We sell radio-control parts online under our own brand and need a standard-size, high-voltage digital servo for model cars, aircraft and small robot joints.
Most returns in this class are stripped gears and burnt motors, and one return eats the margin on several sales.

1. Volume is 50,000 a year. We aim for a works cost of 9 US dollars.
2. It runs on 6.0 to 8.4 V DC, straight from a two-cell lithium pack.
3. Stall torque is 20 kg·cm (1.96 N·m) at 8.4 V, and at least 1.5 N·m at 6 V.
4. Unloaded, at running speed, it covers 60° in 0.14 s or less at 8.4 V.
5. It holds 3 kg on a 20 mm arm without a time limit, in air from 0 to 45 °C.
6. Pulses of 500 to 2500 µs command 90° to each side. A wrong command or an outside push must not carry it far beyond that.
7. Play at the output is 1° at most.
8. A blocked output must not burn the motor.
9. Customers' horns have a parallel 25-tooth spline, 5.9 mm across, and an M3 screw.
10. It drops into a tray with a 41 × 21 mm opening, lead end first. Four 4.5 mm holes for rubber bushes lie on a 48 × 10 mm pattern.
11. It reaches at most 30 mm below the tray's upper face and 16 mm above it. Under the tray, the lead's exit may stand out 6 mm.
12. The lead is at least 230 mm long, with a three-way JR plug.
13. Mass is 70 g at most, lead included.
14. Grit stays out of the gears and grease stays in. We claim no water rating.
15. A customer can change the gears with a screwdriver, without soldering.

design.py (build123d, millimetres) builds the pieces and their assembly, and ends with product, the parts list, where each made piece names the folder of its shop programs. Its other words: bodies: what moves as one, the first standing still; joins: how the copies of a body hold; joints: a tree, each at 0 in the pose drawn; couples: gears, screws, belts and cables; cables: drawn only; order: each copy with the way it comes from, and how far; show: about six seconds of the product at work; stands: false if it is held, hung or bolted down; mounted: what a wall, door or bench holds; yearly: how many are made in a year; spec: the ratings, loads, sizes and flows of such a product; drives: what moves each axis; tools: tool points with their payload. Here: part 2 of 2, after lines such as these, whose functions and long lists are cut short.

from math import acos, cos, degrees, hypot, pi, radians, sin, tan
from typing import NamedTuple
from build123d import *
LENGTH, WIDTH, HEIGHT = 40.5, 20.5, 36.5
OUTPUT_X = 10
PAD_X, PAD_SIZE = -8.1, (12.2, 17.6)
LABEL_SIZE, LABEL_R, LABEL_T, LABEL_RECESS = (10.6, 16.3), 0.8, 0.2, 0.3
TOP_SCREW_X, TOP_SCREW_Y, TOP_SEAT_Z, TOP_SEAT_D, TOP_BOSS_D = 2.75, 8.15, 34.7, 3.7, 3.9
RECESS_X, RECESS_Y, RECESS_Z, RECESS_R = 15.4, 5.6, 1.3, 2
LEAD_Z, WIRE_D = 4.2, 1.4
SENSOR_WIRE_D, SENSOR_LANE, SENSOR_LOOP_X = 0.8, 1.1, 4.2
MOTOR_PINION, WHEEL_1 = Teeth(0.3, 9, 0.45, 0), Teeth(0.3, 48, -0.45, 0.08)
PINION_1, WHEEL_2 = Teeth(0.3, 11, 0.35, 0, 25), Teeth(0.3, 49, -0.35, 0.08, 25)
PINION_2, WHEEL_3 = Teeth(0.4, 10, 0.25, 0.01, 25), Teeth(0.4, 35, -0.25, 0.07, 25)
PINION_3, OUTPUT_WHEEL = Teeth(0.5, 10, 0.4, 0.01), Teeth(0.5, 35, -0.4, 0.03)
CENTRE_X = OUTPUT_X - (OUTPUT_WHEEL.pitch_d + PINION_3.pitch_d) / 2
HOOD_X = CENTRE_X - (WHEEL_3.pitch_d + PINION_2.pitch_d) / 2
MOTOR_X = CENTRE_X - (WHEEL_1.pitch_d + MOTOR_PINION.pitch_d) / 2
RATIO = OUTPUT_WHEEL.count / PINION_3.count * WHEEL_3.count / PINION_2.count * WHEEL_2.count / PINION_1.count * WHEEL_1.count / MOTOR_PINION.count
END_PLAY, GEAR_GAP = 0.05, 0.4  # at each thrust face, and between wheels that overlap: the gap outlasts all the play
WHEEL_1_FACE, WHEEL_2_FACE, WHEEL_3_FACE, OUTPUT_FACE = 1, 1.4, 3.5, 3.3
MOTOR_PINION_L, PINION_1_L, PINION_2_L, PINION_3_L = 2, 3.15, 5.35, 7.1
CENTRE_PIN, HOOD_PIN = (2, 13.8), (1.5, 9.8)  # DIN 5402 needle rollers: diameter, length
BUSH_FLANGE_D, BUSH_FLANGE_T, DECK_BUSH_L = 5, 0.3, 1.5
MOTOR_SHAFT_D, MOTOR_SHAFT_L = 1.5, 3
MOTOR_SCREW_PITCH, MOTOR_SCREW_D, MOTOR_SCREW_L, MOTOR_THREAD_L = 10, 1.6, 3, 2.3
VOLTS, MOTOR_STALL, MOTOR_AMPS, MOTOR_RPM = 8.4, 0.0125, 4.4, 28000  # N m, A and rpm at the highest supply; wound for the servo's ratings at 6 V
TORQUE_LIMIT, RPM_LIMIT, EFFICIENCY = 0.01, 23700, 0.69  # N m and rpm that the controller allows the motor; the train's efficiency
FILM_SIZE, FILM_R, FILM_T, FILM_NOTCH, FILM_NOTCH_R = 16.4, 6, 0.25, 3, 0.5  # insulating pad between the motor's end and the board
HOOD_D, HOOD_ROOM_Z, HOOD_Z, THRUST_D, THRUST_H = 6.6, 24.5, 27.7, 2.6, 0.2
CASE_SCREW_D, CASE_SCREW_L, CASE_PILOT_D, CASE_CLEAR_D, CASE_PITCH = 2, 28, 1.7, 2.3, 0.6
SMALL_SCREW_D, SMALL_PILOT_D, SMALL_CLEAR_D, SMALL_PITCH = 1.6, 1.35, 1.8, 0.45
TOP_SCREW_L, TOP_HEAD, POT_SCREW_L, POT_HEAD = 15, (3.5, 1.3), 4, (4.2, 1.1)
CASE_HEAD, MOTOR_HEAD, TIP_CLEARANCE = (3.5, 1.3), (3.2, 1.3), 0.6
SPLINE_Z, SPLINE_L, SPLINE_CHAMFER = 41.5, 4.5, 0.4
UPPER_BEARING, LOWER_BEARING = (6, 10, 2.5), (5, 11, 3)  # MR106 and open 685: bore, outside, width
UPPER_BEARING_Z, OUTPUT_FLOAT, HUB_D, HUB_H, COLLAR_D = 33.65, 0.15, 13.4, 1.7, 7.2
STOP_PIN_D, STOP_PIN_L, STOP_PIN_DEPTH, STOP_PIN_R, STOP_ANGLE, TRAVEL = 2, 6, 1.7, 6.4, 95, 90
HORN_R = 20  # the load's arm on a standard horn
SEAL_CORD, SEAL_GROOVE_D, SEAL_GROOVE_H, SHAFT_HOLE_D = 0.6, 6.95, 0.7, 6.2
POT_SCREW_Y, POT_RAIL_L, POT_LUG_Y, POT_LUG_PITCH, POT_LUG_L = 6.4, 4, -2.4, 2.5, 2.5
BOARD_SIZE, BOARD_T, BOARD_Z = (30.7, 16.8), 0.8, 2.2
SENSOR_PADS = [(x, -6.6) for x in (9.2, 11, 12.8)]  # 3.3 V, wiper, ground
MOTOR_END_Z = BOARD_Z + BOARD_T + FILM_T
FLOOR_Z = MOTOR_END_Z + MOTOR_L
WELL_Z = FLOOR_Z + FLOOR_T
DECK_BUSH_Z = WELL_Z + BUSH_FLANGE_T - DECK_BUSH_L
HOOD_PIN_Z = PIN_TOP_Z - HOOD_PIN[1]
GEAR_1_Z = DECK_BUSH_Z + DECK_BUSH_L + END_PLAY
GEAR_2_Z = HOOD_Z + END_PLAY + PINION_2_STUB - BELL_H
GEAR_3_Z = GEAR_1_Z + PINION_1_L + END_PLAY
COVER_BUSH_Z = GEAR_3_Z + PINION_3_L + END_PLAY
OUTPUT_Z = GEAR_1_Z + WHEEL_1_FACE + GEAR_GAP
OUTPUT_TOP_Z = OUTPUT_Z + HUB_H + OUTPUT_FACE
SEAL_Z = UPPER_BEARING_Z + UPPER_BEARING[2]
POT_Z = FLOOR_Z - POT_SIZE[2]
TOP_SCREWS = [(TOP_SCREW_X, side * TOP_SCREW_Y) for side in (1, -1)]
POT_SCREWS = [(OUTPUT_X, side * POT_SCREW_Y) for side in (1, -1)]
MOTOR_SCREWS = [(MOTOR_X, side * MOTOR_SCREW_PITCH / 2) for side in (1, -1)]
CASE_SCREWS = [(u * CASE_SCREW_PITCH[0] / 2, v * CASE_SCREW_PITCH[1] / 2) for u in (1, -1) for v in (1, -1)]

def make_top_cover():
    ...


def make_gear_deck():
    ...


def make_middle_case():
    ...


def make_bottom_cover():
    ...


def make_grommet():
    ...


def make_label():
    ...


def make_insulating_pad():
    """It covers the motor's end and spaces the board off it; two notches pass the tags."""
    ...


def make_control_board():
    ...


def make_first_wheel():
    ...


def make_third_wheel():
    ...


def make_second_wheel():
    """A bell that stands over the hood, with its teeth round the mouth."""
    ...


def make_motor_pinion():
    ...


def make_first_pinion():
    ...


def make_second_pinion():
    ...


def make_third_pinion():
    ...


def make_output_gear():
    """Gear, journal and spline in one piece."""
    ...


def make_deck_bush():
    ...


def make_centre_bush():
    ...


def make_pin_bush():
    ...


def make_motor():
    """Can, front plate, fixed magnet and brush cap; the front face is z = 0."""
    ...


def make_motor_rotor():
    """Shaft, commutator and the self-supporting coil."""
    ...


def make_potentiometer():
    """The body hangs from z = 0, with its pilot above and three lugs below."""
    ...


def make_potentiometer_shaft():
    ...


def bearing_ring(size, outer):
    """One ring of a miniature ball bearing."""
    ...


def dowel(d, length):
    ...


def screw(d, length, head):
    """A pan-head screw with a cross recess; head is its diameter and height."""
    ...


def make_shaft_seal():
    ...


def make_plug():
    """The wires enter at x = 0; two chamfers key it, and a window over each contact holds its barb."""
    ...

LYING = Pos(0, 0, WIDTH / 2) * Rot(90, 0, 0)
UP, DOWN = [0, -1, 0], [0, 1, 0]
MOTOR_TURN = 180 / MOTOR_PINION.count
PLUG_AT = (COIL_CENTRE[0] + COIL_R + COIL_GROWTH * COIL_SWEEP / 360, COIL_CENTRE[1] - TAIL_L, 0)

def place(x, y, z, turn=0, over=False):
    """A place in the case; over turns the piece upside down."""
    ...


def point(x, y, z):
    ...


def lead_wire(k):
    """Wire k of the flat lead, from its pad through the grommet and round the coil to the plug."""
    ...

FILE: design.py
def sensor_wire(k):
    """Wire k from its lug to its pad, with a loop of slack so that the board can be lifted out."""
    lug_x, (pad_x, pad_y) = OUTPUT_X + (k - 1) * POT_LUG_PITCH, SENSOR_PADS[k]
    top, foot = POT_Z - POT_LUG_L, BOARD_Z + BOARD_T
    upper, lower, r = POT_LUG_Y + (k - 1) * SENSOR_LANE, pad_y + k * SENSOR_LANE, (top - foot) / 4
    way = [
        [point(lug_x, POT_LUG_Y, top), DOWN],
        [point(lug_x - r, upper, top - r), [-1, 0, 0]],
        [point(SENSOR_LOOP_X, upper, top - r), [-1, 0, 0]],
        [point(SENSOR_LOOP_X - hypot(r, (upper - lower) / 2), (upper + lower) / 2, top - 2 * r), [0, 2 * r, lower - upper]],
        [point(SENSOR_LOOP_X, lower, foot + r), [1, 0, 0]],
        [point(pad_x - r, lower, foot + r), [1, 0, 0]],
        [point(pad_x, pad_y, foot), DOWN],
    ]
    return [["case", at, direction] for at, direction in way]


def copies(name, count):
    return [f"{name}-{k + 1}" for k in range(count)]


def put(names, way, travel):
    return {"put": [names] if isinstance(names, str) else names, "from": way, "travel": travel}


def thread(male, d, pitch, length, y=0):
    return {"male": male, "d": d, "pitch": pitch, "from": [0, y, 0], "to": [0, y, -length]}


if __name__ == "__main__":
    case_screw = screw(CASE_SCREW_D, CASE_SCREW_L, CASE_HEAD)
    top_screw = screw(SMALL_SCREW_D, TOP_SCREW_L, TOP_HEAD)
    pot_screw = screw(SMALL_SCREW_D, POT_SCREW_L, POT_HEAD)
    motor_screw = screw(MOTOR_SCREW_D, MOTOR_SCREW_L, MOTOR_HEAD)
    assembly = Compound(children=[
        LYING * make_gear_deck(),  # Gear deck-1
        LYING * make_top_cover(),  # Top cover-1
        LYING * make_middle_case(),  # Middle case-1
        LYING * make_bottom_cover(),  # Bottom cover-1
        place(PAD_X, 0, HEIGHT - LABEL_RECESS) * make_label(),  # Label-1
        place(MOTOR_X, 0, MOTOR_END_Z - FILM_T) * make_insulating_pad(),  # Insulating pad-1
        place(LENGTH / 2, 0, LEAD_Z) * make_grommet(),  # Grommet-1
        place(0, 0, BOARD_Z) * make_control_board(),  # Control board-1
        place(MOTOR_X, 0, FLOOR_Z) * make_motor(),  # Motor-1
        place(MOTOR_X, 0, FLOOR_Z) * make_motor_rotor(),  # Motor rotor-1
        place(MOTOR_X, 0, FLOOR_Z + MOTOR_SHAFT_L - MOTOR_PINION_L, MOTOR_TURN) * make_motor_pinion(),  # Motor pinion-1
        place(CENTRE_X, 0, GEAR_1_Z) * make_first_wheel(),  # First wheel-1
        place(CENTRE_X, 0, GEAR_1_Z) * make_first_pinion(),  # First pinion-1
        place(HOOD_X, 0, GEAR_2_Z) * make_second_wheel(),  # Second wheel-1
        place(HOOD_X, 0, HOOD_Z + END_PLAY) * make_second_pinion(),  # Second pinion-1
        place(CENTRE_X, 0, GEAR_3_Z + PINION_3_L - WHEEL_3_FACE) * make_third_wheel(),  # Third wheel-1
        place(CENTRE_X, 0, GEAR_3_Z + PINION_3_L, over=True) * make_third_pinion(),  # Third pinion-1
        place(OUTPUT_X, 0, OUTPUT_Z) * make_output_gear(),  # Output gear-1
        place(OUTPUT_X + STOP_PIN_R, 0, OUTPUT_TOP_Z - STOP_PIN_DEPTH) * dowel(STOP_PIN_D, STOP_PIN_L),  # Stop pin-1
        place(OUTPUT_X, 0, UPPER_BEARING_Z) * bearing_ring(UPPER_BEARING, False),  # Upper bearing inner ring-1
        place(OUTPUT_X, 0, UPPER_BEARING_Z) * bearing_ring(UPPER_BEARING, True),  # Upper bearing outer ring-1
        place(OUTPUT_X, 0, OUTPUT_Z) * bearing_ring(LOWER_BEARING, False),  # Lower bearing inner ring-1
        place(OUTPUT_X, 0, OUTPUT_Z) * bearing_ring(LOWER_BEARING, True),  # Lower bearing outer ring-1
        place(OUTPUT_X, 0, SEAL_Z + SEAL_GROOVE_H - SEAL_CORD / 2) * make_shaft_seal(),  # Shaft seal-1
        place(OUTPUT_X, 0, FLOOR_Z) * make_potentiometer(),  # Potentiometer-1
        place(OUTPUT_X, 0, FLOOR_Z) * make_potentiometer_shaft(),  # Potentiometer shaft-1
        place(CENTRE_X, 0, DECK_BUSH_Z) * dowel(*CENTRE_PIN),  # Centre pin-1
        place(HOOD_X, 0, HOOD_PIN_Z) * dowel(*HOOD_PIN),  # Hood pin-1
        place(CENTRE_X, 0, DECK_BUSH_Z + DECK_BUSH_L, over=True) * make_deck_bush(),  # Deck bush-1
        place(CENTRE_X, 0, COVER_BUSH_Z) * make_centre_bush(),  # Centre bush-1
        place(HOOD_X, 0, COVER_BUSH_Z) * make_pin_bush(),  # Pin bush-1
        *[place(x, y, WELL_Z) * motor_screw for x, y in MOTOR_SCREWS],  # Motor screw
        *[place(x, y, POT_Z, over=True) * pot_screw for x, y in POT_SCREWS],  # Potentiometer screw
        *[place(x, y, TOP_SEAT_Z, 45) * top_screw for x, y in TOP_SCREWS],  # Top screw
        *[place(x, y, RECESS_Z, over=True) * case_screw for x, y in CASE_SCREWS],  # Case screw
        Pos(PLUG_AT) * Rot(0, 0, -90) * make_plug(),  # Plug-1
    ])

CASE_PLASTIC = {"material": "PA6-GF30", "finish": "#2b2c2f plastic"}
WHEEL_ALLOY = {"material": "aluminium 7075-T6", "finish": "#6b665c anodised aluminium"}
PINION_STEEL = {"material": "alloy steel 42CrMo4", "finish": "blackened steel"}
MOTOR = {"bought": f"coreless DC motor 1718, {VOLTS} V, {MOTOR_RPM} rpm, {1000 * MOTOR_STALL} mNm and {MOTOR_AMPS} A at stall", "material": "steel"}
POT = {"bought": "servo potentiometer 5 kOhm linear, 220 degrees, 3 mm shaft with a split blade", "material": "plastic", "finish": "black plastic"}
UPPER = {"bought": "ball bearing MR106, 6 x 10 x 2.5", "material": "steel", "finish": "steel"}
LOWER = {"bought": "ball bearing 685 open, 5 x 11 x 3", "material": "steel", "finish": "steel"}
BRASS = {"material": "brass C360", "finish": "brass"}
HARD_PIN = {"material": "bearing steel 100Cr6", "finish": "steel"}
BLACK_SCREW = {"material": "steel", "finish": "blackened steel"}
STALL_TORQUE = round(TORQUE_LIMIT * RATIO * EFFICIENCY, 2)

product = {
    "name": "High-voltage coreless digital servo, standard size",
    "yearly": 50000,
    "pieces": {
        "Top cover": {"folder": "top_cover", **CASE_PLASTIC},
        "Gear deck": {"folder": "gear_deck", **CASE_PLASTIC},
        "Bottom cover": {"folder": "bottom_cover", **CASE_PLASTIC},
        "Middle case": {"folder": "middle_case", "material": "aluminium 6063-T6", "finish": "#ee2f3c anodised aluminium"},
        "Label": {"folder": "label", "material": "PET", "finish": "#f0524d plastic"},
        "Insulating pad": {"folder": "insulating_pad", "material": "PET", "finish": "white plastic"},
        "Grommet": {"folder": "grommet", "material": "TPE", "finish": "black rubber"},
        "Control board": {"folder": "control_board", "material": "FR4", "finish": "red plastic"},
        "Motor pinion": {"folder": "motor_pinion", **BRASS},
        "First wheel": {"folder": "first_wheel", **WHEEL_ALLOY},
        "Second wheel": {"folder": "second_wheel", **WHEEL_ALLOY},
        "Third wheel": {"folder": "third_wheel", **WHEEL_ALLOY},
        "First pinion": {"folder": "first_pinion", **PINION_STEEL},
        "Second pinion": {"folder": "second_pinion", **PINION_STEEL},
        "Third pinion": {"folder": "third_pinion", **PINION_STEEL},
        "Output gear": {"folder": "output_gear", "material": "case-hardening steel 16MnCr5", "finish": "nickel"},
        "Deck bush": {"folder": "deck_bush", **BRASS},
        "Centre bush": {"folder": "centre_bush", **BRASS},
        "Pin bush": {"folder": "pin_bush", **BRASS},
        "Motor": {**MOTOR, "finish": "zinc steel", "grams": 16, "threads": [thread(False, MOTOR_SCREW_D, 0.35, MOTOR_THREAD_L, y) for _, y in MOTOR_SCREWS]},
        "Motor rotor": {**MOTOR, "finish": "copper", "grams": 2.8},
        "Potentiometer": {**POT, "grams": 1.3},
        "Potentiometer shaft": {**POT, "grams": 0.2},
        "Upper bearing inner ring": {**UPPER, "grams": 0.2},
        "Upper bearing outer ring": {**UPPER, "grams": 0.4},
        "Lower bearing inner ring": {**LOWER, "grams": 0.35},
        "Lower bearing outer ring": {**LOWER, "grams": 0.8},
        "Shaft seal": {"bought": f"ORING {UPPER_BEARING[0]}x{SEAL_CORD}", "material": "rubber NBR"},
        "Centre pin": {"bought": f"hardened pin, needle roller DIN 5402, {CENTRE_PIN[0]} x {CENTRE_PIN[1]}, 60 HRC", **HARD_PIN},
        "Hood pin": {"bought": f"hardened pin, needle roller DIN 5402, {HOOD_PIN[0]} x {HOOD_PIN[1]}, 60 HRC", **HARD_PIN},
        "Stop pin": {"bought": f"hardened dowel pin DIN 6325, {STOP_PIN_D} x {STOP_PIN_L}, 60 HRC", **HARD_PIN},
        "Motor screw": {"bought": f"ISO7045 M{MOTOR_SCREW_D}x{MOTOR_SCREW_L}"},
        "Case screw": {"bought": f"thread-forming pan head screw {CASE_SCREW_D} x {CASE_SCREW_L}", **BLACK_SCREW, "threads": [thread(True, CASE_SCREW_D, -CASE_PITCH, CASE_SCREW_L)]},
        "Top screw": {"bought": f"thread-forming pan head screw {SMALL_SCREW_D} x {TOP_SCREW_L}", **BLACK_SCREW, "threads": [thread(True, SMALL_SCREW_D, -SMALL_PITCH, TOP_SCREW_L)]},
        "Potentiometer screw": {"bought": f"thread-forming flange head screw {SMALL_SCREW_D} x {POT_SCREW_L}", **BLACK_SCREW, "threads": [thread(True, SMALL_SCREW_D, -SMALL_PITCH, POT_SCREW_L)]},
        "Plug": {"bought": "JR servo plug, 3 sockets at 2.54 mm, 3 A", "material": "plastic", "finish": "black plastic", "grams": 0.6},
    },
    "bodies": {
        "case": ["Gear deck-1"],
        "output": ["Output gear-1", "Stop pin-1", "Upper bearing inner ring-1", "Lower bearing outer ring-1", "Potentiometer shaft-1"],
        "gear 3": ["Third wheel-1", "Third pinion-1"],
        "gear 2": ["Second wheel-1", "Second pinion-1"],
        "gear 1": ["First wheel-1", "First pinion-1"],
        "rotor": ["Motor rotor-1", "Motor pinion-1"],
    },
    # Both bearings are pressed in by their outer rings, on the bench; their inner rings slip on, so no press goes through the balls.
    # At stall, with the load at the spline's tip, they take up to 224 N above and 266 N below; their static ratings are 218 and 282 N.
    "joins": [
        ["Motor pinion-1", "Motor rotor-1", "glue"],  # retaining compound: the closed motor's shaft can't be backed up for a press
        *[[f"{n} pinion-1", f"{n} wheel-1", "press"] for n in ("First", "Second", "Third")],  # the stub's teeth carry the torque
        ["Stop pin-1", "Output gear-1", "press"],
        ["Upper bearing outer ring-1", "Top cover-1", "press"],
        ["Lower bearing outer ring-1", "Output gear-1", "press"],
        ["Centre pin-1", "Deck bush-1", "press"],
        ["Deck bush-1", "Gear deck-1", "press"],
        ["Hood pin-1", "Gear deck-1", "press"],
        ["Centre bush-1", "Top cover-1", "press"],
        ["Pin bush-1", "Top cover-1", "press"],
        ["Control board-1", "Motor-1", "solder"],
        ["Label-1", "Top cover-1", "glue"],
        ["Insulating pad-1", "Motor-1", "glue"],
    ],
    "joints": [
        {"name": "output", "type": "hinge", "on": "case", "moves": "output", "at": point(OUTPUT_X, 0, UPPER_BEARING_Z), "axis": UP, "range": [-TRAVEL, TRAVEL]},
        {"name": "gear 3", "type": "hinge", "on": "case", "moves": "gear 3", "at": point(CENTRE_X, 0, GEAR_3_Z + PINION_3_L / 2), "axis": UP},
        {"name": "gear 2", "type": "hinge", "on": "case", "moves": "gear 2", "at": point(HOOD_X, 0, HOOD_Z + PINION_2_L / 2), "axis": UP},
        {"name": "gear 1", "type": "hinge", "on": "case", "moves": "gear 1", "at": point(CENTRE_X, 0, GEAR_1_Z + PINION_1_L / 2), "axis": UP},
        {"name": "rotor", "type": "hinge", "on": "case", "moves": "rotor", "at": point(MOTOR_X, 0, FLOOR_Z), "axis": UP},
    ],
    "couples": [
        {"follows": "gear 3", "drive": "output", "ratio": -OUTPUT_WHEEL.count / PINION_3.count, "between": ["Third pinion-1", "Output gear-1"]},
        {"follows": "gear 2", "drive": "gear 3", "ratio": -WHEEL_3.count / PINION_2.count, "between": ["Second pinion-1", "Third wheel-1"]},
        {"follows": "gear 1", "drive": "gear 2", "ratio": -WHEEL_2.count / PINION_1.count, "between": ["First pinion-1", "Second wheel-1"]},
        {"follows": "rotor", "drive": "gear 1", "ratio": -WHEEL_1.count / MOTOR_PINION.count, "between": ["Motor pinion-1", "First wheel-1"]},
    ],
    # 2 N m at stall and 0.123 s for 60 degrees at 8.4 V, 1.7 N m and 0.15 s at 6 V; a third of stall may last. The range is the controller's; the stop pin meets a lug 5 degrees on.
    "drives": [{"joint": "output", "by": ["Motor-1", "Motor rotor-1"], "rated": round(STALL_TORQUE / 3, 2), "peak": STALL_TORQUE, "speed": round(6 * RPM_LIMIT / RATIO), "brake": False}],
    "tools": [{"on": "Output gear-1", "at": point(OUTPUT_X + HORN_R, 0, SPLINE_Z), "payload_kg": 3}],
    # Rail VBAT: 6 to 8.4 V from the receiver, 3 to 3.5 A at stall, by the red and brown wires (22 AWG) to J1.2 and J1.3.
    # Rail 3V3: regulator U2 on the board, 15 mA, for the controller U1 and the potentiometer.
    # Command: pulses of 500 to 2500 us by the orange wire to J1.1, through R5 to a timer input of U1.
    # Supply sense: R8 and R9 divide VBAT for U1's converter; from that and the speed, U1 caps the duty so that the motor stays within TORQUE_LIMIT and RPM_LIMIT.
    # Motor: H-bridge Q1 to Q4 (30 V, 12 A) with gate transistors Q5 and Q6; its two tags are soldered into the board at M1.
    # Potentiometer: three wires (30 AWG) from its lugs to J2; the wiper goes to U1's 12-bit converter.
    # There is no brake, fan, fuse or stop button: pulling the plug stops the drive.
    # U1 is programmed through TP1 and TP2; its firmware, not part of this design, must reckon the coil's heat from duty and speed, and cut back the current under overload and after 0.6 s of blockage.
    "cables": [
        *[{"d": WIRE_D, "finish": f"{colour} plastic", "through": lead_wire(k)} for k, colour in enumerate(("#ffa030", "#d8232a", "#5a2c28"))],
        *[{"d": SENSOR_WIRE_D, "finish": f"{colour} plastic", "through": sensor_wire(k)} for k, colour in enumerate(("red", "white", "black"))],
    ],
    # The gearbox is built and closed from above; the servo is then turned over once, for the electrics.
    "order": [
        {"put": ["Gear deck-1"]},
        {"group": "centre pin", "steps": [{"put": ["Deck bush-1"]}, put("Centre pin-1", UP, 5)]},
        put("@centre pin", UP, 10),
        put("Hood pin-1", UP, 10),
        {"group": "motor", "steps": [{"put": ["Motor-1", "Motor rotor-1"]}, put("Motor pinion-1", UP, 6)]},
        put("@motor", DOWN, 26),
        put(copies("Motor screw", 2), UP, 18),
        {"group": "gear 1", "steps": [{"put": ["First wheel-1"]}, put("First pinion-1", UP, 5)]},
        put("@gear 1", UP, 15),
        {"group": "gear 2", "steps": [{"put": ["Second wheel-1"]}, put("Second pinion-1", UP, 5)]},
        put("@gear 2", UP, 14),
        {"group": "output", "steps": [{"put": ["Output gear-1"]}, put("Stop pin-1", UP, 18), put(["Lower bearing outer ring-1", "Lower bearing inner ring-1"], DOWN, 6)]},
        put("@output", UP, 14),
        {"group": "gear 3", "steps": [{"put": ["Third wheel-1"]}, put("Third pinion-1", DOWN, 6)]},
        put("@gear 3", UP, 18),
        {"group": "top", "steps": [
            {"put": ["Top cover-1"]},
            put(["Centre bush-1", "Pin bush-1"], DOWN, 14),
            put("Shaft seal-1", DOWN, 14),
            put(["Upper bearing outer ring-1", "Upper bearing inner ring-1"], DOWN, 14),
        ]},
        put("@top", UP, 20),
        put(copies("Top screw", 2), UP, 24),
        put("Label-1", UP, 8),
        put(["Potentiometer-1", "Potentiometer shaft-1"], DOWN, 30),
        put(copies("Potentiometer screw", 2), DOWN, 22),
        put("Middle case-1", DOWN, 22),
        put("Insulating pad-1", DOWN, 5),
        put("Control board-1", DOWN, 10),
        put("Grommet-1", DOWN, 10),
        put("Bottom cover-1", DOWN, 10),
        put(copies("Case screw", 4), DOWN, 32),
        put("Plug-1", [0, 0, 1], 25),  # it comes crimped on the lead, which is soldered in with the board
    ],
    "show": [
        {"move": {"output": TRAVEL}, "seconds": 1.2},
        {"move": {"output": -TRAVEL}, "seconds": 2},
        {"move": {"output": 60}, "seconds": 1.4},
        {"move": {"output": -30}, "seconds": 0.9},
        {"move": {"output": 0}, "seconds": 0.5},
    ],
    "stands": False,
    "mounted": ["Top cover-1"],
    "spec": {"grams": 59.3, "volts": VOLTS, "mates": [["Output gear-1", "M3"]], "loads": [{"joint": "output", "newton_metres": STALL_TORQUE}]},
}
